**Bench stand for a small angle grinder**

**Who and why**
- Home workshops and small metal shops own a 115 mm angle grinder but no chop saw. They want short, square, repeatable cuts in steel bar, tube and angle.
- The stand holds the user's own grinder over a bench. The grinder and disc are not supplied.

**Must fit**
- Grinders of 1.8 kg typically, 2.5 kg at most.
- Side-handle threads: M8 on most, M10 on some.
- Gear heads 65 to 90 mm wide across those threads.
- Disc plane 32 to 55 mm from the threads' common axis.
- A flat bench, with M6 screws supplied by the user.

**What it must do**
- Cut right through 30 x 30 mm stock, with part-worn discs too.
- Cut at any angle from square to 45 degrees.
- Take stock up to 50 mm wide and hold it with at least 800 N, from 2 N m of hand effort.
- Let go, the grinder rises by itself and stays up, with the disc at least 60 mm above the table.
- Need no more than 20 N by hand to bring the grinder down, before cutting.
- Keep sparks off the user. The grinder's own guard stays on.

**Loads and surroundings**
- 50 N down at the handle, and 50 N sideways at the disc's rim.
- Letting go at full depth now and then must not break it.
- Grinding dust, sparks and a dry, unheated workshop.

**Size and mass**
- No more than 4 kg without the grinder.
- No more than 320 x 220 mm on the bench. Handles and controls may overhang.

**Business**
- 20,000 a year.
- A cheap product: cost decides between solutions that work.
- Processes and suppliers are open.

## Design

**What the grinder leaves me**

The only threads I can count on are the two for the side handle. They share one axis, so two bolts hold the grinder's weight but let it rock. The disc's distance from that axis varies by 23 mm between makes, and the disc must still drop into a slot in the table. These two facts shape most of the stand.

**A swinging head**

The head could slide on a column or swing on an arm. A slider needs at least 71 mm of travel: 60 mm of clearance and 11 mm of dip. With the grinder hanging 120 mm out and friction of 0.2, its sleeve must be longer than 2 x 0.2 x 120 = 48 mm or it jams. That is a long ground column with something to stop it turning. An arm needs one pin, so I take the arm.

The spindle sits 123 mm from the pivot, and the pivot 47.5 mm above the table. At full depth the spindle is 46.5 mm above the table, almost level with the pivot, so the disc arrives nearly straight down. A new disc dips 57.5 - 46.5 = 11 mm. The table stands 20 mm above the bench, so the disc stays clear of it. The swing is 49 degrees, and raised, the disc's edge is 82 mm above the table. The head cannot go below full depth: the nose of the gear head is then 22 mm above the table, 1 mm over the vise jaw.

**Getting the disc into its slot**

If the pivot were cast into the base, the slot would have to cover the whole spread of grinders: 23 + 1.2 + 2 x 2 = 28 mm wide, a poor support for short offcuts. Instead the pivot bracket is a separate piece that shifts sideways, 16 mm out and 3 mm in, and the slot is 14 mm wide. With 2 mm left beside the disc, this covers disc planes from 30 to 57 mm.

Two holders slide along slots in the arm until they touch the gear head, from 60 to 115 mm wide. Their eyes pass an M10 bolt, and a nylon bush reduces them to M8. Each holder has a pad that bears on the arm metal to metal, so no plastic lies in the clamp. A plastic seat round the pad only keeps the holder from turning while it is set.

Two M10 set screws with nylon caps stop the rocking, one 18 mm ahead of the bolt axis and one 108 mm behind it. They also square the disc. A 50 N side push at the rim, 82.5 mm from the axis, puts 50 x 82.5 / 18 = 230 N on the front one.

**Lifting the head**

A torsion spring round the pivot would need about 4 N m per radian. In 4 mm wire at 24 mm mean diameter that is 8.6 turns, or 34 mm of coil, in a bracket whose cheeks are only 26.8 mm apart. An extension spring behind the pivot costs no width. Wire of 2.8 mm, 21 mm outside and 15.75 coils gives 6.6 N/mm. With 28 N of initial tension it pulls 39 N on a 35 mm lever when raised (1.4 N m) and 209 N on 23 mm at full depth (4.8 N m).

I estimate that a 2.5 kg grinder asks for 1.0 to 4.2 N m, and friction for 0.3 N m. The margin at the top is thin on purpose, because surplus torque becomes a blow on the stop. A peg on the arm meets the two flanks of a notch in one bracket cheek, so one feature gives both stops.

**Holding the work**

A cam clamp is quicker but has a few millimetres of travel, and stock runs up to 50 mm. An M10 x 1.5 screw turns 2 N m into about 2,000 / (1.0 + 0.6) = 1,250 N, taking 1.0 mm of effective radius for the thread and 0.6 mm for the shoulder at friction 0.15. It also locks itself. The jaw swivels on a pin to follow the fence. The fence slides in a track to keep the work under the disc as the disc wears, and turns 45 degrees about one of its two screws.

**Pieces and how they are made**

The base is grey cast iron, about 1.9 kg. The same casting in aluminium would weigh about 0.7 kg, less than half the grinder above it. A 5 mm steel plate weighs as much as the iron, but has no depth for the disc and needs its feet and threaded pads added. Sand casting asks for draft and even walls: 4 mm table, 4.5 mm skirt, 3.5 mm ribs. Local pads give the M5 threads 8 mm of iron. The three bench screws pass through bosses level with the feet, so tightening them does not bend the table.

The arm, holders and nut block are die-cast aluminium A380, which at this volume gives ribs, slots and nut pockets in one shot. The arm is a 3 mm shell, 22.5 mm deep. Its pivot is cored small and reamed.

The bracket (S355, 4 mm), fence (S355, 3 mm) and jaw (DC01, 2 mm) come from progressive dies, each in one thickness with relieved or open bends. The bracket's pivot holes are reamed in line after bending. The pivot pin, swivel pin, vise screw and guard rod are cold-headed C10C, zinc plated. The nut plate under the fence is sawn from flat bar.

The knob is polypropylene. The grip and seats are glass-filled nylon, and the spark guard is a flame-retardant grade of it. Knob, grip and bolt caps are moulded over their steel, which saves fitting them. Screws, nuts, washers, the thrust washers and the retaining clip are bought.

**Putting it together**

The nut block goes on the base first, from above. The vise screw with its knob runs through it, the jaw and swivel pin go over the tip, and the clip holds them. Then come the fence on its nut plate and the bracket on square nuts, which cannot turn in their channels under the table. The arm and thrust washers go between the cheeks. I tighten the pivot's lock nut until the side play is gone and the arm still swings freely, then hook in the spring. Alignment screws, seats, holders, grip and guard rod follow. The user bolts in the grinder and squares the disc, and the spark guard goes on last.

**Check against the brief**

- Grinder fit: met for M8 and M10 threads, for heads of 65 to 90 mm and for disc planes of 32 to 55 mm. Only the M8 bolts are included.
- 30 x 30 mm with part-worn discs: missed. The gear head lands on 30 mm work first and holds the spindle about 54 mm up. The disc then needs a radius of √(54² + 15²) = 56 mm, so only a nearly new one, 112 mm or more, cuts through. Stock up to 22 mm high passes under the head. The gear head sets this limit, not the arm, so I ask the buyer: may 30 x 30 be cut square only, in two passes, turned over between them? That takes a disc of 2 x √(39² + 15²) = 84 mm or more. At 45 degrees it stays a miss: the second cut would lean the other way, and a single pass takes a disc of 2 x √(54² + 21²) = 116 mm, larger than a new one.
- Angles from square to 45 degrees: met, but one way only. The other hand of a mitre is cut by turning the work over. Capacity shrinks: I estimate that a 20 mm tube at 45 degrees needs a disc of 110 mm or more.
- Stock 50 mm wide: met from 6 mm thick, the vise opens 68 mm. Parting it takes a disc of 2 x √(46.5² + 25²) = 106 mm or more. Strip under 6 mm meets the fence's bend, and under 3 mm the jaw's too, so thin strip must be clamped on edge, which the head allows up to 22 mm wide. Wider strip lies on a packing bar that comes in the box, 85 mm of 20 x 6 mm flat steel. It is narrower than the strip, and must be laid short of the table's slot, or the disc would catch it.
- 800 N from 2 N m: met by calculation with the fence square, about 1,250 N. At 45 degrees the thrust lands 34 mm plus the stock's width from the fence's pivot, and the face ends at 57 mm. Stock over 23 mm wide is thus pushed round the end, and the face must be made longer. Narrower stock still tries to turn the fence, so that case is to be tested.
- Rises and stays up: met by calculation at 1.8 kg. At 2.5 kg a weak spring or tight pivot may leave the head up to 5 degrees short, with the disc still about 75 mm up. To be tested. At full depth only 4.8 - 4.2 - 0.3 = 0.3 N m is left to start it upward, so a spring 7% weak would leave it down. A stronger spring must be worked out, together with the buffer below.
- 20 N to lower: met by calculation, about 8 N: at most some 2.2 N m to overcome, with the hand 270 mm from the pivot.
- 50 N at the handle: 315 mm from the pivot at worst, it puts about 660 N on the stop peg, some 35 MPa at its root, where A380 yields at about 160 MPa. Met for strength. Stiffness under 50 N sideways is to be tested.
- Letting go: missed. I estimate a 2.6 kN blow on the bare stop with a 1.8 kg grinder, which may yield the bracket's foot. A rubber buffer on the bracket must catch the arm before the peg lands. Its size is to be worked out and then tested, and it costs a little of the 22 mm of lift to spare.
- Sparks: the hood deflects them and is no disc guard. It clears a motor 58 mm thick by only 1.5 mm, and one over 58 + 2 x 1.5 = 61 mm would foul it. So the guard rod's end is long enough for four spare washers, which sit outside the hood. Moved between the hood and the rod's shoulder, they set it out by 4 x 1.6 = 6.4 mm, and it clears a motor of 58 + 2 x 6.4 = 70.8 mm by the same 1.5 mm. To be tested, also with the grinder's own guard on.
- Mass: met, 3.3 kg, or 3.4 kg with the packing bar.
- Footprint: met, 285 x 200 mm over the feet and the spring's ear. The spring's hook reaches up to 10 mm further. The knob overhangs the front.
- M6 bench screws: met, on a flat bench.
- Dust and an unheated workshop: iron and steel are painted or zinc plated. Whether grit wears the pivot or binds the vise screw is to be tested.
- Cost: not costed. Quotes at 20,000 a year are needed first.

The fence is painted on its sole as well, and will scuff there.

The buffer, the stronger spring, the longer fence face and the loose packing bar are not in the model that follows. The first three, the quotes, the buyer's answer on 30 x 30 and the open tests all hold up its release.

design.py (build123d, millimetres) builds the pieces and their assembly, and ends with product, the parts list, where each made piece names the folder of its shop programs. Its other words: bodies: what moves as one, the first standing still; joins: how the copies of a body hold; joints: a tree, each at 0 in the pose drawn; after: joints that move first; holds_by: the pair that keeps a setting, or hand, or load; stops: copies that meet at the end of a range; couples: gears, screws, belts and cables; springs: their two ends; order: each copy with the way it comes from, and how far; show: about six seconds of the product at work; yearly: how many are made in a year; spec: the ratings, loads, sizes and flows of such a product; tolerances: datums, sizes and fits that matter, by piece. Part 1 of 2:

FILE: design.py
"""Cut-off stand for a 115 mm angle grinder: cast-iron base, screw vise, sprung die-cast arm."""
from math import acos, atan2, cos, degrees, dist, radians, sin, tan

from build123d import *


# Base
BASE_L, BASE_W, BASE_R = 250, 190, 15  # at the rim
TOP, RIM = 20, 5  # above the bench
BASE_DRAFT, BASE_EDGE_R = 5, 2.5  # the table stays flat to about 2 mm short of the nut block's front, about which the vise tips it
BASE_T, SKIRT_T, BASE_RIB_T, BASE_FILLET, SAND_DRAFT = 4, 4.5, 3.5, 2.5, 3
TAP_PAD = (16, 4)  # across and deep, under each M5 hole
SINK, SINK_W, SINK_DRAFT = 4.5, 16, 30  # sunk seats of the M6 bench screws
BENCH_X, BENCH_Y, SIDE_SINK = 112, 14, [(-95, -75), (-95, -62)]
BENCH_BOSS = 16  # under each bench hole, level with the feet, so that the screw does not bend the iron
VISE_Y, SPARE_BLOCK_X = 25, 96  # the vise has a second place at -VISE_Y
TRACK_W, TRACK_X, SPARE_TRACK_X = 8.5, (-73, 98), (-55, 83)
DISC_Y, DISC_SLOT_W, DISC_SLOT_X = 71, 14, (-45, 91)
GATE_Y, GATE_W, GATE_H = 27, 30, 4.5  # where the gate is milled off the back
FOOT_R, FOOT_TOP_R, FOOT_H, TOE_R = 21, 13, 12, 2
SHIFT_W, SHIFT, NUT_CHANNEL = 7, (-16, 3), 12.5  # the bracket shifts so far to bring the disc over its slot
ANCHOR_X, ANCHOR_SLOT, ANCHOR_BAR, ANCHOR_T = -144, (10, 8), 6, 5  # the spring's lower hook goes round the bar behind this slot
M5_HOLE, M6_HOLE, M8_HOLE, M10_HOLE = 5.5, 6.6, 8.5, 10.5
SHEET, BEND_R = 3, 3  # fence

# Pivot bracket, from under the pivot
PIVOT_X, PIVOT_Y, PIVOT_H = -101, -39, 47.5
SWING = 49  # until the gear head is just clear of the vise; a 125 mm disc stays above the bench
BRACKET_T, BRACKET_BEND_R = 4, 4  # its foot takes the arm's blow on the upper stop
BRACKET_GAP, CHEEK_W, CHEEK_SHOULDER, CHEEK_R = 26.8, 32, 37, 12.5  # the gap takes arm, thrust washers and paint
TOE_X, TOE_W, TAIL_X, FRONT_SCREW_X, ADJUST = 34, 35, -29, 26.5, 10
REAR_SCREW_X = -13  # a hexagon head, which a spanner reaches from behind
PEG_ANGLE, PEG_W, PEG_IN, PEG_OUT, PEG_H, HORN = 96, 6, 18, 30, 5.5, 10  # the arm's stop, in a notch of the far cheek
PIN_D, PIN_HEAD_D, PIN_HEAD_H, PIN_SOCKET, PIN_NECK_D, PIN_THREAD_L = 9.96, 16, 7.5, (6, 4.5), 7.2, 13
THRUST_T, TAKE_UP = 2, 0.8  # the pin's shoulder is so much shorter than the bracket is wide

# Arm, in the plane of its rim, from the pivot, smooth face up
ARM_D, WALL, ARM_EDGE_R, DRAFT, CORE_DRAFT, SEAT_DRAFT = 22.5, 3, 3.5, 1.5, 2, 1
MOUNT = Pos(65, 111) * Rot(0, 0, 41)  # x along the holder slots, y along the grinder
UPPER_BOLT, LOWER_BOLT = (MOUNT * Pos(0, 108)).position, (MOUNT * Pos(0, -18)).position
HEEL, HUB, CHIN, NOSE, PEAK = (-3.5, 12, 10), (0, 0, 10), (11, -5, 8), (108, 144, 19.5), (UPPER_BOLT.X, UPPER_BOLT.Y, 13.5)  # corners: x, y, radius
SLOT_IN, SLOT_OUT, SLOT_W, SLOT_DEPTH, SLOT_FLOOR = 25, 54, 17, 10, 3.5  # the recess takes an ISO 7089 M8 washer
BORE, HUB_R, BOSS_R, BOSS_WEB, LOW_BOSS_H, RIB_T, RIB_H = 10, 10.5, 12.5, 4, 6, 2.5, 4
ROD_AT, ROD_BOSS_R, POCKET_PLAY = (-5, 71), 8.5, 0.3
EYE_AT, EYE_R, EYE_HOLE, LUG_T, LUG_DRAFT = (-32.5, 16), 6, 4.5, 4, 3
GRIP_FROM_NOSE, GRIP_LEAN, GRIP_PAD, GRIP_PAD_W = 35, 3.5, 1, 22
GRIP_WALL, NUT_SEAT = 4, [(-14, 7.2), (-14, 11), (0, 20)]  # half the seat that keeps the grip's nut from turning

# Holders, seats and alignment bolts
GEAR_W, AXIS_Y = 60, 34  # across the grinder's M8 side-handle threads, and their place
FINGER_T, FINGER_ROOT_W, FINGER_TIP_R, PANEL = 6, 26, 10, 1
SOLE_T, HOLDER_BOSS_R, HOLDER_BOSS_H, GUSSET_H, PAD_D = 4, 8.5, 16, 44, 20
SEAT_R, SEAT_T, SEAT_LIP, SEAT_PLAY = 16, 3, 2.5, 0.2
BUSH_D, BUSH_BORE, BUSH_L = 10.3, 8.2, 5  # reduces the M10 eye to M8
UPPER_BOLT_L, LOWER_BOLT_L, CAP_D, CAP_H, CAP_FLOOR = 75, 70, 16, 12, 3

# Grip; flange, neck and top are radius and height above the arm, patterns are width and height
GRIP_H, GRIP_HUB_R, GRIP_FLANGE, GRIP_NECK, GRIP_TOP, GRIP_BEAD_R = 122, 10.5, (25.5, 10), (12, 25), (17, 108), 20
GRIP_TURN, RELIEF, OVAL, OVAL_AT, SHIELD, SHIELD_AT = 48, 0.6, (20, 36), 47, (22, 46), 102
DIAMONDS, DIAMOND_AT = [(21, 68), (11, 46)], 71
GRIP_SHELL, GRIP_FLOOR, STUD_L, STUD_IN = 3, 13.5, 20, 5

# Spark guard, from its pivot, and its rod
GUARD_Y, GUARD_T, GUARD_DRAFT, GUARD_ANGLE = 100, 2.5, 3, 25
GUARD_D, NOTCH_D, NOTCH_R, GUARD_SWING = 50, 35.5, (57, 161), (-1.6, 37.2)  # the flange's depth, and its notch over the motor
GUARD_EYE, GUARD_HOOD, EJECTOR_AT, EJECTOR_D = (0, 0, 14), (88, 70, 75), (105, 128), 6
GUARD_FRONT = [(9, -24), (9, -6, 4), (52, 12, 10), (62, 53, 25), (115, 122, 8), (119, 155)]
ROD_D, ROD_END = 9, 21.5
GUARD_STACK = 5  # washers outside the guard; four of them can go behind it, to clear a thicker motor
ROD_COLLAR, ROD_NECK = (13, 5), (5.35, 1.5)  # the collar's flats and height; the plain neck behind each thread

# Vise; the jaw is shut on the fence at FACE_X
SCREW_Z, FACE_X = TOP + 13, 9
FENCE_END, FENCE_H, FENCE_R, FENCE_PIVOT, FENCE_ARC_R, MITRE = -57, 21, 35, 14, 19, 45  # from its pivot screw
FENCE_HEEL = (-17, -14)  # where the quadrant's edge turns toward the face's long end
NUT_PLATE = (42, 20, 8)  # takes both fence screws under the track, so that it cannot turn
JAW_W, JAW_H, JAW_T, JAW_BEND_R, JAW_REACH, EAR_R, JAW_LIFT = 72, 21, 2, 1, 20, 12, 0.1
SWIVEL_D, SWIVEL_PLAY, SWIVEL_FLAT, SWIVEL_TOP = 12, 0.3, 4.5, TOP + JAW_LIFT + JAW_H - SCREW_Z
SWIVEL_STEP_D, SWIVEL_L = 8, JAW_H + BASE_T  # the step passes the lower ear and runs in the base's track
SCREW_D, SCREW_PITCH, THREAD_L, TAIL_L, TAIL_D = 10, 1.5, 128, 26, 9
TIP_D, TIP_L, GROOVE_AT, GROOVE_D, GROOVE_W = 6, 13.5, 10.8, 5, 0.75  # groove for a DIN 6799 clip
BLOCK_X, BLOCK_L, BLOCK_W, BLOCK_LUG_H, BLOCK_R, BLOCK_DRAFT = 116, 15, 46, 11, 10, 3
BLOCK_PITCH, BLOCK_GAP_W, BLOCK_GAP_H = 32, 17, 4
KNOB_D, KNOB_H, KNOB_HUB_D, KNOB_HUB_H, LOBES, SCALLOP_R, SCALLOP = 46, 15, 25, 14, 8, 7, 3
KNOB_WALL, KNOB_HUB_WALL, KNOB_RIB = 3, 2, 1.5

# Spring
SPRING_WIRE, SPRING_D, SPRING_COILS = 2.8, 21, 15.75
SPRING_TENSION, HOOK_PLAY = 28, 0.6  # newtons of initial tension, with which it just lifts a grinder of 2.5 kg to the upper stop
SPRING_EYE = Vector(PIVOT_X + EYE_AT[0], PIVOT_Y, TOP + PIVOT_H + EYE_AT[1] - HOOK_PLAY)
HOOK_CENTRE = Vector(ANCHOR_X - (ANCHOR_SLOT[0] + ANCHOR_BAR) / 2, PIVOT_Y, RIM + SPRING_D / 2 - SPRING_WIRE - HOOK_PLAY)
SPRING_FOOT = HOOK_CENTRE - (SPRING_EYE - HOOK_CENTRE).normalized() * (SPRING_D - SPRING_WIRE) / 2
SPRING_L = (SPRING_EYE - SPRING_FOOT).length

# Grinder, a bought unit, from between its side-handle threads: y toward its tail, z toward the arm
SPINDLE_AT, DISC_D, DISC_T, DISC_BORE = -25, 115, 1.2, 22.23
GEAR_TOP, GEAR_BOTTOM, GEAR_NOSE, GEAR_BACK = 22, -26, -48, 14
MOTOR_W, MOTOR_H, MOTOR_END, BUTTON_AT, DIAL_AT = 66, 58, 122, (-6, -35), 172
HANDLE_ROWS = [(MOTOR_END, 0, MOTOR_W, MOTOR_H), (138, 0, 63, 56), (154, 0, 54, 48), (170, 0, 40, 38), (205, 0, 32, 32), (245, 5, 31, 32), (268, 9, 34, 33), (279, 10, 30, 30)]  # y, x, wide, high

# Standard parts
METRIC = {5: (8, 4.7, 8.5), 6: (10, 5.2, 10), 8: (13, 6.8, 13), 10: (16, 8.4, 16)}  # across flats, nut height, cap head
WASHER_T, WAVE_T, NYLOC_RING = 1.6, 0.5, {6: 1.8, 8: 2.4}
LOCK_M8 = (8.1, 12.7, 2)  # bore, outside, thickness
FLANGE_BOLT = {6: (14.2, 6.6), 8: (18, 8.1)}  # flange, head height
UP, DOWN = (Align.CENTER, Align.CENTER, Align.MIN), (Align.CENTER, Align.CENTER, Align.MAX)


def slope(angle):
    return tan(radians(angle))


def polar(r, angle):
    return Vector(r, 0).rotate(Axis.Z, angle)


def facing(a, b):
    """The way that the outer tangent from circle a to circle b faces."""
    return degrees(atan2(b[1] - a[1], b[0] - a[0]) - acos((a[2] - b[2]) / dist(a[:2], b[:2])))


def belt(*circles, inset=0):
    """The outline round circles (x, y, radius), given anticlockwise."""
    pairs = list(zip(circles, circles[1:] + circles[:1]))
    with BuildSketch() as outline:
        with BuildLine():
            for k, (a, b) in enumerate(pairs):
                start, end = facing(*pairs[k - 1]), facing(a, b)
                arc = CenterArc(a[:2], a[2] - inset, start, (end - start) % 360)
                Line(arc @ 1, Vector(b[:2]) + polar(b[2] - inset, end))
        make_face()
    return outline.sketch


def rounded(*corners):
    """A polygon whose corners are (x, y) or (x, y, radius)."""
    with BuildSketch() as outline:
        Polygon(*[c[:2] for c in corners], align=None)
        for x, y, r in [c for c in corners if len(c) == 3]:
            fillet(outline.vertices().sort_by_distance((x, y, 0))[0], r)
    return outline.sketch


def both_sides(half):
    """Corners with their mirror images about the x axis."""
    return half + [(c[0], -c[1], *c[2:]) for c in half[::-1]]


def slot(a, b, width):
    with BuildSketch() as outline:
        SlotCenterPoint((Vector(a) + Vector(b)) / 2, a, width)
    return outline.sketch


def disc(at, d):
    with BuildSketch() as outline:
        with Locations(at):
            Circle(d / 2)
    return outline.sketch


def hexagon(across_flats):
    with BuildSketch() as outline:
        RegularPolygon(across_flats / 2, 6, major_radius=False)
    return outline.sketch


def channel(width, height, t, r):
    """The section of sheet bent to a U, standing on y = 0."""
    a, b = width / 2, width / 2 - t
    return rounded((-a, height), (-a, 0, r + t), (a, 0, r + t), (a, height), (b, height), (b, t, r), (-b, t, r), (-b, height))


def prism(outline, z, height, draft):
    """A drafted solid that narrows from the outline at level z: upward, or downward if height is negative."""
    block = Solid.extrude(outline.face(), (0, 0, abs(height)))
    solid = block.draft(block.faces().sort_by(Axis.Z)[1:-1], Plane.XY, draft)
    return Pos(0, 0, z) * (solid if height > 0 else solid.mirror(Plane.XY))


def corners(outline):
    """The vertices at which an outline has a kink."""
    ways = lambda v: [e.tangent_at(Vector(v)) for e in outline.edges() if e.distance_to(v) < 1e-4]
    return [v for v in outline.vertices() if Vector.cross(*ways(v)).length > 0.05]


BRACKET_W, FLOOR_W = BRACKET_GAP + 2 * BRACKET_T, BRACKET_GAP - 2 * BRACKET_BEND_R
RIM_Y, TRACK_Z, TRACK_BACK_W = PIVOT_Y + ARM_D / 2, ARM_D - SLOT_DEPTH - SLOT_FLOOR, SLOT_W + 2 * RIB_T
GRIP_SEAT = Pos(*NOSE[:2]) * Rot(0, 0, facing(NOSE, PEAK)) * Pos(NOSE[2], GRIP_FROM_NOSE) * Rot(0, 0, -GRIP_LEAN)  # x along the grip
HOLDER_AXIS, FINGER_L = GEAR_W / 2 + FINGER_T - SLOT_IN, AXIS_Y - RIM_Y + TRACK_Z - SEAT_T
PIN_L, ROD_L = BRACKET_W - TAKE_UP, GUARD_Y - GUARD_T - WASHER_T - RIM_Y  # to their shoulders
BENCH_HOLES = [(BENCH_X, -BENCH_Y), (-BENCH_X, BENCH_Y), SIDE_SINK[0]]
SINKS = [(at, (2 * at[0], at[1])) for at in BENCH_HOLES[:2]] + [SIDE_SINK]
BLOCK_HOLES = [(x, y + side * BLOCK_PITCH / 2) for x, y in ((BLOCK_X, VISE_Y), (SPARE_BLOCK_X, -VISE_Y)) for side in (-1, 1)]
BASE_SLOTS = [((x0, y), (x1, y), TRACK_W) for (x0, x1), y in ((TRACK_X, VISE_Y), (SPARE_TRACK_X, -VISE_Y))]
BASE_SLOTS += [((PIVOT_X + x, PIVOT_Y + SHIFT[0] + less), (PIVOT_X + x, PIVOT_Y + SHIFT[1]), SHIFT_W) for x, less in ((FRONT_SCREW_X, ADJUST / 2), (REAR_SCREW_X, 0))]


def sink(ends, grow=0):
    """The outline of a sunk seat at the table's face."""
    return slot(*ends, SINK_W + 2 * (SINK * slope(SINK_DRAFT) + grow))


def base_room():
    """The bays under the table, between skirt, ribs and screw pads. Two narrow ones hold the bracket's square nuts."""
    a, b, roof, rib_y = BASE_L / 2, BASE_W / 2, TOP - BASE_T, VISE_Y - BLOCK_PITCH / 2
    walls = [PIVOT_X + x + side * (NUT_CHANNEL + BASE_RIB_T) / 2 for x, side in ((FRONT_SCREW_X, -1), (FRONT_SCREW_X, 1), (REAR_SCREW_X, 1))]
    with BuildSketch() as plan:
        RectangleRounded(BASE_L - 2 * SKIRT_T, BASE_W - 2 * SKIRT_T, BASE_R - 1)
        add([slot((-a, y), (a, y), BASE_RIB_T) for y in (rib_y, rib_y + BLOCK_PITCH)], mode=Mode.SUBTRACT)
        add([slot((x, -b), (x, rib_y - 1), BASE_RIB_T) for x in walls], mode=Mode.SUBTRACT)
        add([slot(*ends, BENCH_BOSS) for ends in SINKS[:2]], mode=Mode.SUBTRACT)  # ties each boss to its walls
        with Locations(SIDE_SINK[0]):
            Rectangle(BENCH_BOSS + 2 * BASE_RIB_T, BENCH_BOSS, mode=Mode.SUBTRACT)
        fillet(corners(plan), BASE_FILLET + 1)
    with BuildPart() as room:
        for bay in plan.faces():
            hollow, size = prism(bay, 0, roof, SAND_DRAFT / 2), bay.bounding_box().size
            add(hollow.fillet(1 if min(size.X, size.Y) < NUT_CHANNEL + 1 else BASE_FILLET, hollow.edges().group_by(Axis.Z)[-1]))
        add([prism(sink(ends, BASE_T / 2), roof, -SINK, SINK_DRAFT) for ends in SINKS], mode=Mode.SUBTRACT)
        add([prism(disc(at, TAP_PAD[0]), roof, -TAP_PAD[1], SINK_DRAFT) for at in BLOCK_HOLES], mode=Mode.SUBTRACT)
    return room.part


def base_casting(stock=0):
    """The base as it leaves the sand, with that much stock on its table."""
    eye, (wide, long) = (ANCHOR_X, PIVOT_Y), ANCHOR_SLOT
    other, r, root = (ANCHOR_X, PIVOT_Y - long), wide / 2 + ANCHOR_BAR, 1 - BASE_L / 2
    with BuildSketch() as plan:
        RectangleRounded(BASE_L, BASE_W, BASE_R)
    with BuildPart() as foot:
        with BuildSketch(Plane.XZ):
            add(rounded((0, 0), (FOOT_R + 1, 0, TOE_R), (FOOT_TOP_R, FOOT_H), (0, FOOT_H)))
        revolve()
    with BuildPart() as base:
        add(prism(plan.sketch, RIM, TOP - RIM, BASE_DRAFT))
        fillet(base.edges().group_by(Axis.Z)[-1], BASE_EDGE_R)
        if stock:
            add(prism(Pos(0, 0, -TOP) * base.faces().sort_by(Axis.Z)[-1], TOP, stock, BASE_DRAFT))
        with GridLocations(BASE_L - 2 * BASE_R, BASE_W - 2 * BASE_R, 2, 2):
            add(foot.part)
        add(prism(belt((*eye, r), (*other, r), (root, other[1] - r - 2, 1), (root, eye[1] + r + 2, 1)), RIM, ANCHOR_T, SAND_DRAFT))
        add(prism(slot(eye, other, wide), RIM + ANCHOR_T, -ANCHOR_T, -SAND_DRAFT), mode=Mode.SUBTRACT)
        add(base_room(), mode=Mode.SUBTRACT)
        add([prism(disc(at, BENCH_BOSS), RIM, -RIM, SAND_DRAFT) for at in BENCH_HOLES])
        for ends in SINKS:
            pocket = prism(sink(ends, SINK * slope(SINK_DRAFT)), TOP + SINK, -2 * SINK, SINK_DRAFT)
            add(pocket.fillet(2, pocket.edges().group_by(Axis.Z)[0]), mode=Mode.SUBTRACT)
        add(prism(slot(*[(x, DISC_Y) for x in DISC_SLOT_X], DISC_SLOT_W + 0.7), TOP + 3, -BASE_T - 4, SAND_DRAFT), mode=Mode.SUBTRACT)
    return base.part


def make_base():
    with BuildPart() as base:
        add(base_casting())
        with Locations((1 - BASE_L / 2, GATE_Y, RIM)):
            Box(2, GATE_W, GATE_H, align=UP)
        with BuildSketch():
            add([disc(at, M6_HOLE) for at in BENCH_HOLES] + [slot(*track) for track in BASE_SLOTS])
            add([disc(at, 5) for at in BLOCK_HOLES])  # M5
        extrude(amount=TOP, mode=Mode.SUBTRACT)
    return base.part


def bracket_floor():
    """The bracket's foot, with a relief at each end of the bends."""
    a, b, neck, w = CHEEK_W / 2, CHEEK_W / 2 + BRACKET_T, (FLOOR_W - BRACKET_T) / 2, TOE_W / 2
    half = [(TOE_X, w, 3), (b, w, 1.5), (b, neck, 1.9), (a, neck, 1.9), (a, FLOOR_W / 2), (-a, FLOOR_W / 2), (-a, neck, 1.9), (-b, neck, 1.9), (-b, w, 1.5), (TAIL_X, w, 6)]
    with BuildSketch() as floor:
        add(rounded(*both_sides(half)))
        add([slot((FRONT_SCREW_X, -ADJUST / 2), (FRONT_SCREW_X, ADJUST / 2), M6_HOLE), disc((REAR_SCREW_X, 0), M6_HOLE)], mode=Mode.SUBTRACT)
    return floor.sketch


def cheek(notched, hole=BORE):
    """A cheek above its bend. The flanks of the far one's notch stop the arm at both ends of its swing."""
    a, root, w, down = CHEEK_W / 2, BRACKET_T + BRACKET_BEND_R, PEG_W / 2, PEG_ANGLE - SWING
    at = lambda turn, r, across, radius: (*tuple((Pos(0, PIVOT_H) * Rot(0, 0, turn) * Pos(r, across)).position)[:2], radius)
    with BuildSketch() as side:
        add(rounded((-a, root), (a, root), (a, CHEEK_SHOULDER), (-a, CHEEK_SHOULDER)))
        if notched:
            notch = [at(down, PEG_OUT, -w, 1), at(down, PEG_IN - 2, -w, BRACKET_T / 2), at(PEG_ANGLE, PEG_IN - 2, w, BRACKET_T / 2), at(PEG_ANGLE, PEG_OUT, w, 1)]
            add(rounded((-a, root), (a, root), (a, CHEEK_SHOULDER + 3, 5), at(down, PEG_OUT, -w - HORN, 3), *notch, (-a, notch[-1][1], 3)))
        else:
            add(belt((10 - a, CHEEK_SHOULDER, 10), (a - 10, CHEEK_SHOULDER, 10), (0, PIVOT_H, CHEEK_R)))
        add(disc((0, PIVOT_H), hole), mode=Mode.SUBTRACT)
    return side.sketch


def make_bracket():
    with BuildPart() as bracket:
        extrude(Plane.YZ * channel(BRACKET_W, CHEEK_SHOULDER / 2, BRACKET_T, BRACKET_BEND_R), CHEEK_W / 2, both=True)
        Box(CHEEK_W, FLOOR_W, BRACKET_T, align=UP, mode=Mode.SUBTRACT)
        extrude(bracket_floor(), BRACKET_T, dir=(0, 0, 1))
        for side in (-1, 1):
            extrude(Plane.XZ.offset(-side * BRACKET_GAP / 2) * cheek(side > 0), BRACKET_T, dir=(0, side, 0))
    return bracket.part

def make_pivot_pin():
    """A shoulder bolt. The shoulder ends inside the far cheek, so the lock nut draws the cheeks onto the thrust washers until the play is gone."""
    with BuildPart() as pin:
        Cylinder(PIN_D / 2, PIN_L, align=DOWN)
        chamfer(pin.edges().group_by(Axis.Z)[0], 0.4)
        Cylinder(PIN_HEAD_D / 2, PIN_HEAD_H, align=UP)
        fillet(pin.edges().group_by(Axis.Z)[-1], 0.8)
        Cylinder(PIN_NECK_D / 2, PIN_L + WASHER_T, align=DOWN)
        with Locations((0, 0, -PIN_L - WASHER_T)):
            Cylinder(4, PIN_THREAD_L + TAKE_UP - WASHER_T, align=DOWN)  # M8
        chamfer(pin.edges().group_by(Axis.Z)[0], 0.7)
        extrude(Pos(0, 0, PIN_HEAD_H) * hexagon(PIN_SOCKET[0]), -PIN_SOCKET[1], mode=Mode.SUBTRACT)
    return pin.part


def holder_slot(side, width):
    return MOUNT * slot((side * SLOT_IN, 0), (side * SLOT_OUT, 0), width)

def arm_body():
    """The arm's outside, solid, with the spring lug carried on to the plane of the rim."""
    lug_top = (ARM_D + LUG_T) / 2
    lug = belt((*EYE_AT, EYE_R), (-16, EYE_AT[1], EYE_R), (-12, EYE_AT[1] + 15, 1), inset=-lug_top * slope(LUG_DRAFT))
    with BuildPart() as body:
        add(prism(belt(HEEL, HUB, CHIN, NOSE, PEAK), 0, ARM_D, DRAFT))
        fillet(body.edges().group_by(Axis.Z)[-1], ARM_EDGE_R)
        add(prism(disc((0, 0), 2 * HUB[2] - 1.4), ARM_D - ARM_EDGE_R, ARM_EDGE_R, DRAFT))  # the thrust washer's seat
        add(prism(lug, 0, lug_top, LUG_DRAFT))
        add(prism(GRIP_SEAT * rounded(*both_sides([(GRIP_PAD, GRIP_PAD_W / 2), (-2, GRIP_PAD_W / 2)])), 0, ARM_D - ARM_EDGE_R, SEAT_DRAFT))  # the grip's seat
        for side in (-1, 1):
            add(prism(holder_slot(side, SLOT_W), ARM_D, -SLOT_DEPTH, CORE_DRAFT), mode=Mode.SUBTRACT)
        add(prism(Pos(*ROD_AT) * Rot(0, 0, 30) * hexagon(METRIC[6][0] + 2 * POCKET_PLAY), ARM_D, -METRIC[6][1], CORE_DRAFT), mode=Mode.SUBTRACT)
    return body.part


def arm_room():
    """The hollow on the grinder's side, between walls, bosses and ribs."""
    web, on = ARM_D - WALL, lambda x, y: (MOUNT * Pos(x, y)).position
    brace = lambda across: Vector(PEG_OUT - PEG_W, -across).rotate(Axis.Z, PEG_ANGLE)
    with BuildSketch() as plan:
        add(belt(HEEL, HUB, CHIN, NOSE, PEAK, inset=WALL))
        add([disc((0, 0), 2 * HUB_R), disc(ROD_AT, 2 * ROD_BOSS_R), disc(UPPER_BOLT, 2 * BOSS_R)], mode=Mode.SUBTRACT)
        add(Rot(0, 0, PEG_ANGLE) * rounded(*both_sides([(0, PEG_W / 2), (PEG_OUT + 2, PEG_W / 2)])), mode=Mode.SUBTRACT)
        add(slot(brace(0), brace(NOSE[0]), WALL), mode=Mode.SUBTRACT)  # carries the stop's load to the front wall
        add(GRIP_SEAT * rounded(*both_sides([(-GRIP_WALL, NUT_SEAT[0][1]), *NUT_SEAT])), mode=Mode.SUBTRACT)
        fillet(corners(plan), 1.6)
    ribs = [(LOWER_BOLT, UPPER_BOLT), (on(-SLOT_IN, 0), on(SLOT_IN, 0)), (brace(10), on(-SLOT_OUT, 0)), (brace(25), LOWER_BOLT), ((GRIP_SEAT * Pos(NUT_SEAT[0][0] - 3, 0)).position, on(0, SLOT_W))]
    with BuildPart() as room:
        add([prism(bay, 0, web, CORE_DRAFT) for bay in plan.faces()])
        add([prism(holder_slot(side, TRACK_BACK_W), web, TRACK_Z - web, CORE_DRAFT) for side in (-1, 1)], mode=Mode.SUBTRACT)
        add(prism(disc(LOWER_BOLT, 2 * BOSS_R - 2), web, -LOW_BOSS_H, CORE_DRAFT), mode=Mode.SUBTRACT)
        add([prism(slot(a, b, RIB_T), web, -RIB_H, CORE_DRAFT) for a, b in ribs], mode=Mode.SUBTRACT)
        fillet(room.edges().group_by(Axis.Z)[-1], 0.6)
    return room.part


def arm_casting():
    """The arm as it leaves the die: the pivot is cored small, and the grip's hole is not there."""
    floor = ARM_D - BOSS_WEB
    with BuildPart() as arm:
        add(arm_body())
        add(arm_room(), mode=Mode.SUBTRACT)
        add(prism(rounded((-50, 0), (-14, 0), (-14.8, 40), (-50, 40)), 0, (ARM_D - LUG_T) / 2, LUG_DRAFT), mode=Mode.SUBTRACT)  # leaves the lug
        add(prism(disc(EYE_AT, EYE_HOLE + 0.4), (ARM_D - LUG_T) / 2, LUG_T, 3), mode=Mode.SUBTRACT)
        add(prism(Rot(0, 0, PEG_ANGLE) * rounded(*both_sides([(PEG_OUT, PEG_W / 2, 1), (PEG_IN, PEG_W / 2, 1)])), 0, -PEG_H, SEAT_DRAFT))
        for side in (-1, 1):
            add(prism(holder_slot(side, M8_HOLE + 0.3), TRACK_Z, SLOT_FLOOR, CORE_DRAFT), mode=Mode.SUBTRACT)
        for at, z in ((UPPER_BOLT, 0), (LOWER_BOLT, ARM_D - WALL - LOW_BOSS_H)):
            pocket = hexagon(METRIC[10][0] + POCKET_PLAY + 2 * (floor - z) * slope(DRAFT))
            add([prism(Pos(at) * pocket, z, floor - z, DRAFT), prism(disc(at, M10_HOLE + 0.3), floor, BOSS_WEB, CORE_DRAFT)], mode=Mode.SUBTRACT)
        add(prism(disc(ROD_AT, M6_HOLE + 0.7), 0, ARM_D, DRAFT), mode=Mode.SUBTRACT)
        add(prism(disc((0, 0), BORE - 0.5), 0, ARM_D, DRAFT), mode=Mode.SUBTRACT)
    return arm.part


def make_arm():
    with BuildPart() as arm:
        add(arm_casting())
        Cylinder(BORE / 2, ARM_D, align=UP, mode=Mode.SUBTRACT)
        with Locations(GRIP_SEAT * Pos(GRIP_PAD, 0, ARM_D / 2) * Rot(0, 90, 0)):
            Cylinder(M8_HOLE / 2, GRIP_PAD + GRIP_WALL + 2, align=DOWN, mode=Mode.SUBTRACT)
    return arm.part


def arch(half_width, r, grow=0):
    """A round-topped section that stands on y = 0, about the holder's screw."""
    with BuildSketch() as section:
        add(belt((0, HOLDER_AXIS, r + grow), (0, -HOLDER_AXIS, 2 * half_width - r + grow)))
        split(bisect_by=Plane.XZ.offset(grow), keep=Keep.BOTTOM)
    return section.sketch


def holder_body():
    """It lies on its outer face: y runs from the sole to the eye. The pad under the sole passes through the seat and bears on the arm."""
    a, r = FINGER_ROOT_W / 2, HOLDER_BOSS_R
    with BuildPart() as body:
        add(prism(belt((0, -a - 2, a), (0, FINGER_L, FINGER_TIP_R)), 0, FINGER_T, CORE_DRAFT))
        for section, length in ((arch(a - 0.4, a - 1.2), SOLE_T), (arch(r + 0.6, r), HOLDER_BOSS_H)):
            block = extrude(Plane.XZ * section, length + 1, dir=(0, 1, 0), mode=Mode.PRIVATE)
            add(block.split(Plane((0, length, HOLDER_AXIS), z_dir=(0, -1, -slope(CORE_DRAFT)))))
        ramp = extrude(Plane.YZ * rounded((0, 0), (GUSSET_H, 0), (GUSSET_H, FINGER_T), (HOLDER_BOSS_H, HOLDER_AXIS + 2), (0, HOLDER_AXIS + 2)), a, both=True, mode=Mode.PRIVATE)
        add([ramp & prism(slot((x, SOLE_T), (x, GUSSET_H + 2), WALL), FINGER_T, 10, CORE_DRAFT) for x in (2 - r, r - 2)])
        split(bisect_by=Plane.XZ, keep=Keep.BOTTOM)
        add(Pos(0, 0, HOLDER_AXIS) * Rot(90, 0, 0) * prism(disc((0, 0), PAD_D), 0, SEAT_T, CORE_DRAFT))
    return body.part


def holder_hollows():
    """The sunk panel of the outer face, and the eye."""
    panel = belt((0, FINGER_ROOT_W / 2 + 2, FINGER_ROOT_W / 2 - 3.5), (0, FINGER_L - 2 * FINGER_TIP_R + 2, FINGER_TIP_R - 2.5))
    return Part() + prism(panel, 0, PANEL, 10) + prism(disc((0, FINGER_L), M10_HOLE + 0.4), 0, FINGER_T, CORE_DRAFT)


def make_holder():
    with BuildPart() as holder:
        add(holder_body())
        add(holder_hollows(), mode=Mode.SUBTRACT)
        with Locations(Pos(0, 0, HOLDER_AXIS) * Rot(-90, 0, 0)):
            Cylinder(4, 2 * HOLDER_BOSS_H + 2, mode=Mode.SUBTRACT)  # M8
    return holder.part


def make_seat():
    """Two lips straddle the back of the arm's slot, and a rim keys the holder's sole. The screw's clamp does not pass through it."""
    a, lip_at = FINGER_ROOT_W / 2, (TRACK_BACK_W + SEAT_LIP) / 2
    with BuildPart() as seat:
        add(prism(disc((0, 0), 2 * SEAT_R), 0, SEAT_T + SEAT_LIP, 1))
        with BuildSketch(Plane.XY.offset(SEAT_T - SEAT_PLAY)):
            add(Rot(0, 0, 90) * Pos(0, -HOLDER_AXIS) * arch(a - 0.4, a - 1.2, SEAT_PLAY))
            with Locations((HOLDER_AXIS - FINGER_T - 1, 0)):
                Rectangle(SEAT_R, 2 * SEAT_R, align=(Align.MIN, Align.CENTER))
        extrude(amount=SEAT_LIP + SEAT_PLAY, mode=Mode.SUBTRACT)
        add([prism(slot((-7, y), (7, y), SEAT_LIP), 0, -SEAT_LIP, 1) for y in (-lip_at, lip_at)])
        Hole(PAD_D / 2 + SEAT_PLAY)
    return seat.part


def make_ring(bore, d, length):
    with BuildPart() as ring:
        Cylinder(d / 2, length, align=UP)
        Hole(bore / 2)
    return ring.part


def make_bush():
    return make_ring(BUSH_BORE, BUSH_D, BUSH_L)


def cap_insert():
    return Pos(0, 0, CAP_H - CAP_FLOOR - LOWER_BOLT_L) * FLIP * make_alignment_bolt(LOWER_BOLT_L)


def make_cap():
    """Moulded round the tip of an alignment bolt, whose thread keeps it on."""
    with BuildPart() as cap:
        add(prism(disc((0, 0), CAP_D), 0, CAP_H, 1))
        fillet(cap.edges().group_by(Axis.Z)[-1], 1.5)
        add(cap_insert(), mode=Mode.SUBTRACT)
    return cap.part


def grip_core():
    """The grip's hollow, open at the top."""
    with BuildPart() as core:
        with BuildSketch(Plane.XZ):
            add(rounded((0, GRIP_FLOOR), (GRIP_NECK[0] - GRIP_SHELL - 0.5, GRIP_FLOOR, 2), (GRIP_TOP[0] - GRIP_SHELL, GRIP_TOP[1]), (GRIP_BEAD_R - GRIP_SHELL - 0.5, GRIP_H - 6), (GRIP_BEAD_R - GRIP_SHELL - 0.3, GRIP_H), (0, GRIP_H)))
        revolve()
    return core.part


def make_grip_stud():
    return Pos(0, 0, STUD_IN) * make_hex_bolt(8, STUD_L)


def grip_body():
    """The grip's outside, with its rings, raised ovals and shields, and sunk diamonds."""
    (flange_r, flange_z), (neck_r, neck_z), (top_r, top_z) = GRIP_FLANGE, GRIP_NECK, GRIP_TOP
    shank = lambda grow: Pos(0, 0, neck_z) * Solid.make_cone(neck_r + grow, top_r + grow, top_z - neck_z)
    with BuildPart() as grip:
        with BuildSketch(Plane.XZ):
            add(rounded((0, 0), (GRIP_HUB_R - 0.3, 0), (GRIP_HUB_R, flange_z + 3.5, 1.5), (flange_r, flange_z - 1, 1), (flange_r, flange_z + 1.5, 1), (neck_r, flange_z + 6, 8), GRIP_NECK, GRIP_TOP,
                        (top_r + 0.3, top_z + 4, 4), (GRIP_BEAD_R, GRIP_H - 6, 4), (GRIP_BEAD_R, GRIP_H, 2), (0, GRIP_H)))
            add([disc((neck_r + (top_r - neck_r) * (z - neck_z) / (top_z - neck_z) + 0.5, z), 2) for z in (neck_z + 1, top_z - 4, top_z - 1)], mode=Mode.SUBTRACT)
        revolve()
        with BuildSketch(Plane.YZ, mode=Mode.PRIVATE) as pads:
            for (w, h), z in ((OVAL, OVAL_AT), (SHIELD, SHIELD_AT)):
                with Locations((0, z)):
                    Ellipse(w / 2, h / 2)
            split(bisect_by=Plane.XZ.offset(-SHIELD_AT))
        add([extrude(pad, flange_r, both=True, mode=Mode.PRIVATE) & shank(RELIEF) for pad in pads.sketch.faces()])
        for w, h in DIAMONDS:
            outer, inner = [Plane.XZ * Pos(0, DIAMOND_AT) * rounded((k * w / 2, 0), (0, k * h / 2), (-k * w / 2, 0), (0, -k * h / 2)) for k in (1, 1 - 2.6 / w)]
            add(extrude(outer - inner, flange_r, both=True, mode=Mode.PRIVATE) - shank(-RELIEF), mode=Mode.SUBTRACT)
    return grip.part


def make_grip():
    """Moulded round the head of an M8 bolt."""
    with BuildPart() as grip:
        add(grip_body())
        add([grip_core(), make_grip_stud()], mode=Mode.SUBTRACT)
    return grip.part


def guard_body(inset=0):
    """The hood, solid and uncut, or its inside."""
    with BuildPart() as body:
        add(prism(belt(GUARD_EYE, GUARD_HOOD, inset=inset), GUARD_D, inset - GUARD_D, GUARD_DRAFT))
        fillet(body.edges().group_by(Axis.Z)[0], GUARD_T + 1 - inset)
    return body.part


def make_guard():
    """A side plate with a flange along its back, which reaches past the disc. The ends of the flange's notch stop on the motor, so it cannot touch the disc."""
    with BuildPart() as guard:
        add(guard_body())
        add(guard_body(GUARD_T), mode=Mode.SUBTRACT)
        extrude(Pos(0, 0, GUARD_T) * disc(EJECTOR_AT, EJECTOR_D), RELIEF)  # pad for an ejector pin
        with BuildSketch(Plane.XZ):
            add(rounded((NOTCH_R[0] - 1, GUARD_D + 1), (NOTCH_R[0], NOTCH_D, 4), (NOTCH_R[1], NOTCH_D, 4), (NOTCH_R[1] + 1, GUARD_D + 1)))
        revolve(mode=Mode.SUBTRACT)
        add(prism(rounded((-30, -24), *GUARD_FRONT, (-30, 155)), 0, GUARD_D + 1, DRAFT), mode=Mode.INTERSECT)
        Hole(M6_HOLE / 2)
    return guard.part


def make_guard_rod():
    """A straight stud, M6 at both ends: its collar seats on the arm, and the guard on its shoulder."""
    with BuildPart() as rod:
        Cylinder(ROD_D / 2, ROD_L, align=UP)
        for shoulder, length in ((Location(), ARM_D), (Pos(0, 0, ROD_L) * FLIP, ROD_END)):
            with Locations(shoulder):
                Cylinder(ROD_NECK[0] / 2, ROD_NECK[1], align=DOWN)
            add(shoulder * Pos(0, 0, -ROD_NECK[1]) * shank(6, length - ROD_NECK[1]))
        extrude(hexagon(ROD_COLLAR[0]), ROD_COLLAR[1])
    return rod.part


def fence_floor():
    """The fence's foot, up to its bend: a quadrant, and a gusset to the long end, on which the jaw bears at a mitre."""
    x = FENCE_PIVOT - SHEET - BEND_R
    with BuildSketch() as floor:
        with BuildLine():
            arc = CenterArc((0, 0), FENCE_R, 90, degrees(acos(FENCE_HEEL[1] / FENCE_R)))
            Polyline(arc @ 1, FENCE_HEEL, (x - SHEET, FENCE_END), (x, FENCE_END), (x, FENCE_R), arc @ 0)
        make_face()
        for at, r in ((arc @ 1, 8), (FENCE_HEEL, 6), ((x - SHEET, FENCE_END), 2)):
            fillet(floor.vertices().sort_by_distance(Vector(at))[0], r)
        SlotArc(Edge.make_circle(FENCE_ARC_R, start_angle=180 - MITRE, end_angle=180), M8_HOLE, mode=Mode.SUBTRACT)
        Circle(M8_HOLE / 2, mode=Mode.SUBTRACT)
    return floor.sketch


def fence_face():
    """The fence's face above its bend: x along it, y up."""
    return rounded((FENCE_END, SHEET + BEND_R), (FENCE_R, SHEET + BEND_R), (FENCE_R, FENCE_H, 4), (FENCE_END, FENCE_H, 4))


def make_fence():
    r = SHEET + BEND_R
    with BuildPart() as fence:
        extrude(Plane.XZ.offset(-FENCE_R) * channel(2 * FENCE_PIVOT, 2 * r, SHEET, BEND_R), FENCE_R - FENCE_END, dir=(0, -1, 0))
        split(bisect_by=Plane.YZ.offset(FENCE_PIVOT - r))
        extrude(fence_floor(), SHEET, dir=(0, 0, 1))
        extrude(Plane.YZ.offset(FENCE_PIVOT) * fence_face(), SHEET, dir=(-1, 0, 0))
    return fence.part


def make_nut_plate():
    with BuildPart() as plate:
        Box(*NUT_PLATE, align=UP)
        with GridLocations(FENCE_ARC_R, 0, 2, 1):
            Hole(4)  # M8
    return plate.part


def jaw_ear(pin_d):
    """An ear beyond its bend, about the swivel pin."""
    x = JAW_T + JAW_BEND_R - JAW_REACH
    with BuildSketch() as ear:
        add(belt((x, JAW_W / 2 - 3, 3), (x, 3 - JAW_W / 2, 3), (0, 0, EAR_R)))
        split(bisect_by=Plane.YZ.offset(x))
        Circle((pin_d + SWIVEL_PLAY) / 2, mode=Mode.SUBTRACT)
    return ear.sketch


def make_jaw():
    r = JAW_T + JAW_BEND_R
    with BuildPart() as jaw:
        extrude(Plane((-JAW_REACH, 0, 0), x_dir=(0, 0, 1), z_dir=(0, 1, 0)) * channel(JAW_H, 2 * r, JAW_T, JAW_BEND_R), JAW_W / 2, both=True)
        split(bisect_by=Plane.YZ.offset(r - JAW_REACH), keep=Keep.BOTTOM)
        for z, pin_d in ((-JAW_H / 2, SWIVEL_STEP_D), (JAW_H / 2 - JAW_T, SWIVEL_D)):
            extrude(Pos(0, 0, z) * jaw_ear(pin_d), JAW_T, dir=(0, 0, 1))
    return jaw.part


def make_swivel_pin():
    """The screw's shoulder pushes on the flat, and its tip turns in the cross hole."""
    with BuildPart() as pin:
        with Locations((0, 0, SWIVEL_TOP)):
            Cylinder(SWIVEL_STEP_D / 2, SWIVEL_L, align=DOWN)
            Cylinder(SWIVEL_D / 2, JAW_H - JAW_T - SWIVEL_PLAY, align=DOWN)
        chamfer(pin.edges().group_by(Axis.Z)[0] + pin.edges().group_by(Axis.Z)[-1], 0.5)
        with Locations((SWIVEL_FLAT, 0)):
            Box(SWIVEL_D, SWIVEL_D, SCREW_D + 2, align=(Align.MIN, Align.CENTER, Align.CENTER), mode=Mode.SUBTRACT)
        Cylinder((TIP_D + SWIVEL_PLAY) / 2, SWIVEL_D + 2, rotation=(0, 90, 0), mode=Mode.SUBTRACT)
    return pin.part


def make_vise_screw():
    """From its shoulder: the tip points down, and the tail is knurled."""
    with BuildPart() as screw:
        Cylinder(SCREW_D / 2, THREAD_L, align=UP)
        chamfer(screw.edges().group_by(Axis.Z)[0], 0.8)
        with Locations((0, 0, THREAD_L)):
            Cylinder(TAIL_D / 2, TAIL_L, align=UP)
        Cylinder(TIP_D / 2, TIP_L, align=DOWN)
        chamfer(screw.edges().group_by(Axis.Z)[0], 0.4)
        add(Pos(0, 0, -GROOVE_AT - GROOVE_W) * make_ring(GROOVE_D, SCREW_D, GROOVE_W), mode=Mode.SUBTRACT)
    return screw.part


def knob_head(inset=0):
    with BuildSketch() as head:
        Circle(KNOB_D / 2 - inset)
        with PolarLocations(KNOB_D / 2 + SCALLOP_R - SCALLOP, LOBES, 180 / LOBES):
            Circle(SCALLOP_R + inset, mode=Mode.SUBTRACT)
        fillet(corners(head), KNOB_WALL + 1 - inset)
    return head.sketch


def make_knob():
    """Moulded round the screw's tail, and cored from the hub's side, with ribs between its lobes."""
    hub_r, deep = KNOB_HUB_D / 2, KNOB_HUB_H + KNOB_H - KNOB_WALL
    with BuildSketch() as pockets:
        add(knob_head(KNOB_WALL))
        Circle(hub_r, mode=Mode.SUBTRACT)
        with PolarLocations(0, LOBES // 2, 180 / LOBES, 180):
            Rectangle(KNOB_D, KNOB_RIB, mode=Mode.SUBTRACT)
        fillet(pockets.vertices().filter_by(lambda v: Vector(v).length < KNOB_D / 2 - KNOB_WALL - SCALLOP / 2), 0.8)
    with BuildSketch() as hub_pockets:
        Circle(hub_r - KNOB_HUB_WALL)
        Circle(TAIL_D / 2 + KNOB_HUB_WALL, mode=Mode.SUBTRACT)
        with PolarLocations(0, 2, angular_range=180):
            Rectangle(KNOB_HUB_D, KNOB_RIB, mode=Mode.SUBTRACT)
        fillet(hub_pockets.vertices(), 0.8)
    with BuildPart() as knob:
        add(prism(knob_head(), KNOB_HUB_H, KNOB_H, 1))
        fillet(knob.edges().group_by(Axis.Z)[-1], 1.5)
        add(prism(disc((0, 0), KNOB_HUB_D - 0.2), KNOB_HUB_H, -KNOB_HUB_H, 0.75))
        add([prism(pocket, KNOB_HUB_H, KNOB_H - KNOB_WALL, 0.75) for pocket in pockets.faces()], mode=Mode.SUBTRACT)
        add([prism(pocket, 0, deep, 0.5) for pocket in hub_pockets.faces()], mode=Mode.SUBTRACT)
        Cylinder(TAIL_D / 2, TAIL_L, align=UP, mode=Mode.SUBTRACT)
    return knob.part

def block_body():
    """The nut block's outside, with countersinks for ISO 10642 M5 heads."""
    z = SCREW_Z - TOP
    with BuildSketch(Plane.YZ) as end:
        add(belt((0, z, BLOCK_R), (0, -z, BLOCK_R + 1)))
        Rectangle(2 * BLOCK_W, 2 * BLOCK_LUG_H)
    with BuildPart() as block:
        add(prism(rounded(*both_sides([(BLOCK_L / 2, BLOCK_W / 2, 1.5), (-BLOCK_L / 2, BLOCK_W / 2, 1.5)])), 0, z + BLOCK_R + 1, BLOCK_DRAFT))
        extrude(end.sketch, BLOCK_L, both=True, mode=Mode.INTERSECT)
        add([prism(disc((0, side * BLOCK_PITCH / 2), 11.2), BLOCK_LUG_H, -3.1, 45) for side in (-1, 1)], mode=Mode.SUBTRACT)
    return block.part


def block_hollows():
    """The gap under the bore, and the screw holes."""
    a = BLOCK_GAP_W / 2
    with BuildPart() as hollows:
        extrude(Plane.YZ * rounded((-a, 0), (a, 0), (a - 0.5, BLOCK_GAP_H, 1.5), (0.5 - a, BLOCK_GAP_H, 1.5)), BLOCK_L, both=True)
        add([prism(disc((0, side * BLOCK_PITCH / 2), M5_HOLE + 0.6), 0, BLOCK_LUG_H, CORE_DRAFT) for side in (-1, 1)])
    return hollows.part


def make_nut_block():
    with BuildPart() as block:
        add(block_body())
        add(block_hollows(), mode=Mode.SUBTRACT)
        with Locations((0, 0, SCREW_Z - TOP)):
            Cylinder(SCREW_D / 2, BLOCK_L, rotation=(0, 90, 0), mode=Mode.SUBTRACT)
    return block.part

def make_spring():
    """The room that the coil and its crossed hooks take"""
    return make_ring(SPRING_D - 2 * SPRING_WIRE, SPRING_D, SPRING_L)


def make_nut(d, collar=0):
    """ISO 4032, or ISO 7040 with the collar of its nylon ring."""
    flats, h, _ = METRIC[d]
    with BuildPart() as nut:
        Cylinder(flats * 0.58, h, align=UP)
        chamfer(nut.edges().filter_by(GeomType.CIRCLE), flats * 0.08)
        extrude(hexagon(flats), h, mode=Mode.INTERSECT)
        if collar:
            Cylinder(flats * 0.47, h + collar, align=UP)
            fillet(nut.edges().group_by(Axis.Z)[-1], 0.8)
        Hole(d / 2)
    return nut.part


def make_square_nut():
    """DIN 557 M6."""
    flats, h, _ = METRIC[6]
    with BuildPart() as nut:
        Box(flats, flats, h, align=UP)
        Hole(3)
    return nut.part


def shank(d, length):
    with BuildPart() as rod:
        Cylinder(d / 2, length, align=DOWN)
        chamfer(rod.edges().group_by(Axis.Z)[0], 0.6)
    return rod.part


def make_cap_screw(d, length):
    with BuildPart() as screw:
        Cylinder(METRIC[d][2] / 2, d, align=UP)
        chamfer(screw.edges().group_by(Axis.Z)[-1], d / 12)
        extrude(Pos(0, 0, d) * hexagon(round(0.8 * d)), -0.55 * d, mode=Mode.SUBTRACT)
        add(shank(d, length))
    return screw.part


def make_hex_bolt(d, length):
    flats = METRIC[d][0]
    with BuildPart() as bolt:
        Cylinder(flats * 0.58, 5.3, align=UP)
        chamfer(bolt.edges().group_by(Axis.Z)[-1], 0.8)
        extrude(hexagon(flats), 5.3, mode=Mode.INTERSECT)
        add(shank(d, length))
    return bolt.part


def make_flange_bolt(d):
    """DIN 6921, 16 long."""
    flange_d, h = FLANGE_BOLT[d]
    with BuildPart() as bolt:
        Cylinder(flange_d / 2, 1.2, align=UP)
        with Locations((0, 0, 1.2)):
            Cone(flange_d / 2, METRIC[d][0] / 2 - 0.1, 1.2, align=UP)
        extrude(hexagon(METRIC[d][0]), h)
        add(shank(d, 16))
    return bolt.part


def make_block_screw():
    with BuildPart() as screw:
        Cone(2.5, 5.6, 3.1, align=DOWN)
        add(shank(5, 20))
        extrude(hexagon(3), -2.2, mode=Mode.SUBTRACT)
    return screw.part


def make_alignment_bolt(length):
    with BuildPart() as bolt:
        add(shank(10, length))
        chamfer(bolt.edges().group_by(Axis.Z)[-1], 0.6)
        extrude(hexagon(5), -6, mode=Mode.SUBTRACT)
    return bolt.part


def make_clip():
    with BuildPart() as clip:
        add(make_ring(GROOVE_D, 11, 0.7))
        extrude(rounded((0, -2.1), (6, -2.6), (6, 2.6), (0, 2.1)), 0.7, mode=Mode.SUBTRACT)
    return clip.part


def oval_row(y, x, wide, high):
    """A section across the grinder."""
    with BuildSketch(Plane.XZ.offset(-y)) as row:
        with Locations((x, 0)):
            RectangleRounded(wide, high, 0.42 * high)
    return row.sketch


def make_gear_head():
    plan = lambda inset: rounded(*[(x, y, r) for y, x, r in both_sides([(GEAR_BACK, GEAR_W / 2 - inset, 1), (-24, GEAR_W / 2 - inset, 25), (GEAR_NOSE + inset / 2, 18 - inset / 2, 12 - inset / 2)])])
    with BuildPart() as head:
        loft([Pos(0, 0, z) * plan(inset) for z, inset in ((GEAR_BOTTOM, 0), (7, 0), (GEAR_TOP, 10))], ruled=True)
        with Locations((0, SPINDLE_AT, GEAR_BOTTOM)):
            Cylinder(21, 6, align=DOWN)
            Cylinder(7, 20, mode=Mode.SUBTRACT)
        with Locations((*BUTTON_AT, GEAR_TOP)):
            Cylinder(9, 4)
        for side in (-1, 1):
            with Locations(Pos(side * GEAR_W / 2, 0) * Rot(0, side * 90, 0)):
                Cylinder(4, 13, align=DOWN, mode=Mode.SUBTRACT)  # M8 side-handle thread
            with Locations((side * GEAR_W / 2, GEAR_BACK - 3.5, -10)):
                Box(6, 2.5, 24, mode=Mode.SUBTRACT)  # air outlet
    return head.part


def make_motor_housing():
    with BuildPart() as housing:
        loft([oval_row(GEAR_BACK, 0, MOTOR_W + 4, MOTOR_H - 4), oval_row(50, 0, MOTOR_W, MOTOR_H), oval_row(MOTOR_END, 0, MOTOR_W, MOTOR_H)], ruled=True)
        with Locations(Pos(0, MOTOR_END) * Rot(0, 90, 0)):
            Cylinder(12, MOTOR_W + 8)  # brush holders
            for z in (-MOTOR_W / 2 - 4, MOTOR_W / 2 + 4):
                with Locations((0, 0, z)):
                    Cylinder(8.5, 6, mode=Mode.SUBTRACT)
    return housing.part


def make_brush_cap():
    with BuildPart() as cap:
        Cylinder(8.5, 3, align=DOWN)
        Box(12, 1.5, 2, mode=Mode.SUBTRACT)
    return cap.part


def make_rear_handle():
    with BuildPart() as handle:
        loft([oval_row(*row) for row in HANDLE_ROWS])
        with Locations((0, 192, -21)):
            Box(16, 36, 16)  # trigger
        with Locations((0, 186, -6)):
            Cylinder(3.5, 46, rotation=(0, 90, 0))  # lock-on button
        with Locations(*[(x, y, 17.5) for x, y in ((0, 202), (2, 224), (5, 246))]):
            Box(30, 11, 7, mode=Mode.SUBTRACT)  # finger grooves
        with Locations(*[(x, 154, z) for x in (-30, 30) for z in (-7, 0, 7)]):
            Box(12, 18, 3, mode=Mode.SUBTRACT)  # air inlets
        with Locations(Pos(0, MOTOR_END) * Rot(0, 90, 0)):
            Cylinder(12, MOTOR_W + 8, mode=Mode.SUBTRACT)
        add(make_dial(), mode=Mode.SUBTRACT)
    return handle.part


def make_dial():
    with BuildPart() as dial:
        with Locations((0, DIAL_AT, 13)):
            Cylinder(12, 6, rotation=(0, 90, 0))
    return dial.part


def make_lock_button():
    with BuildPart() as button:
        Cylinder(7.5, 4, align=UP)
        fillet(button.edges().group_by(Axis.Z)[-1], 1)
        with Locations((0, 0, 4)):
            Hole(1.5, 2)
    return button.part


def make_spindle():
    """M14, with both flanges; the disc lies on z = 0."""
    with BuildPart() as spindle:
        with Locations((0, 0, -12)):
            Cylinder(6.95, 28, align=UP)
        with Locations((0, 0, DISC_T / 2 + 1.75), (0, 0, -DISC_T / 2 - 1.75)):
            Cylinder(21, 3.5)
        Cylinder(DISC_BORE / 2, DISC_T)
    return spindle.part


def make_disc():
    return Pos(0, 0, -DISC_T / 2) * make_ring(DISC_BORE, DISC_D, DISC_T)


FLIP = Rot(180, 0, 0)
BRACKET = Pos(PIVOT_X, PIVOT_Y, TOP)
ARM = Pos(PIVOT_X, RIM_Y, TOP + PIVOT_H) * Rot(90, 0, 0)
GRINDER = ARM * MOUNT * Pos(0, 0, RIM_Y - AXIS_Y)
SPINDLE = GRINDER * Pos(0, SPINDLE_AT, AXIS_Y - DISC_Y)
GRIP = ARM * GRIP_SEAT * Pos(GRIP_PAD, 0, ARM_D / 2) * Rot(0, 90, 0)
GUARD = ARM * Pos(*ROD_AT, RIM_Y - GUARD_Y)
FENCE = Pos(FACE_X - FENCE_PIVOT, VISE_Y, TOP)
SWIVEL = Pos(FACE_X + JAW_REACH, VISE_Y, SCREW_Z)
SCREW = SWIVEL * Pos(SWIVEL_FLAT, 0, 0) * Rot(0, 90, 0)
BLOCK_SCREWS = [Pos(*at, TOP) for at in BLOCK_HOLES[:2]]
FENCE_SCREWS = [FENCE, FENCE * Pos(-FENCE_ARC_R, 0)]
BRACKET_SCREWS = [BRACKET * Pos(x, 0) for x in (FRONT_SCREW_X, REAR_SCREW_X)]
UNDER = Pos(0, 0, -BASE_T) * FLIP
SEATS = [ARM * MOUNT * Rot(0, 0, turn) * Pos(SLOT_IN, 0, TRACK_Z) * FLIP for turn in (0, 180)]
HOLDERS = [seat * Plane((HOLDER_AXIS, 0, SEAT_T), x_dir=(0, -1, 0), z_dir=(-1, 0, 0)).location for seat in SEATS]
EYES = [holder * Pos(0, FINGER_L) * FLIP for holder in HOLDERS]
BOLTS = [ARM * Pos(at) for at in (UPPER_BOLT, LOWER_BOLT)]
TIPS = [bolt * Pos(0, 0, RIM_Y - AXIS_Y + z + CAP_FLOOR) for bolt, z in zip(BOLTS, (MOTOR_H / 2, GEAR_TOP))]
CHEEK_Z = (ARM_D - BRACKET_W) / 2  # outside of the far cheek

if __name__ == "__main__":
    nut10, washer6, washer8 = make_nut(10), make_ring(6.4, 12, WASHER_T), make_ring(8.4, 16, WASHER_T)
    assembly = Compound(children=[
        Location() * make_base(),  # Base-1
        Pos(BLOCK_X, VISE_Y, TOP) * make_nut_block(),  # Nut block-1
        *[at * Pos(0, 0, BLOCK_LUG_H) * make_block_screw() for at in BLOCK_SCREWS],  # Block screw
        SCREW * make_vise_screw(),  # Vise screw-1
        SCREW * Pos(0, 0, THREAD_L) * make_knob(),  # Knob-1
        SCREW * Pos(0, 0, -GROOVE_AT - GROOVE_W) * Rot(0, 0, 90) * make_clip(),  # Retaining clip-1
        SWIVEL * make_swivel_pin(),  # Swivel pin-1
        SWIVEL * Pos(0, 0, SWIVEL_TOP - JAW_H / 2) * make_jaw(),  # Jaw-1
        FENCE * make_fence(),  # Fence-1
        *[at * Pos(0, 0, SHEET) * washer8 for at in FENCE_SCREWS],  # Washer
        *[at * Pos(0, 0, SHEET + WASHER_T) * make_cap_screw(8, 16) for at in FENCE_SCREWS],  # Fence screw
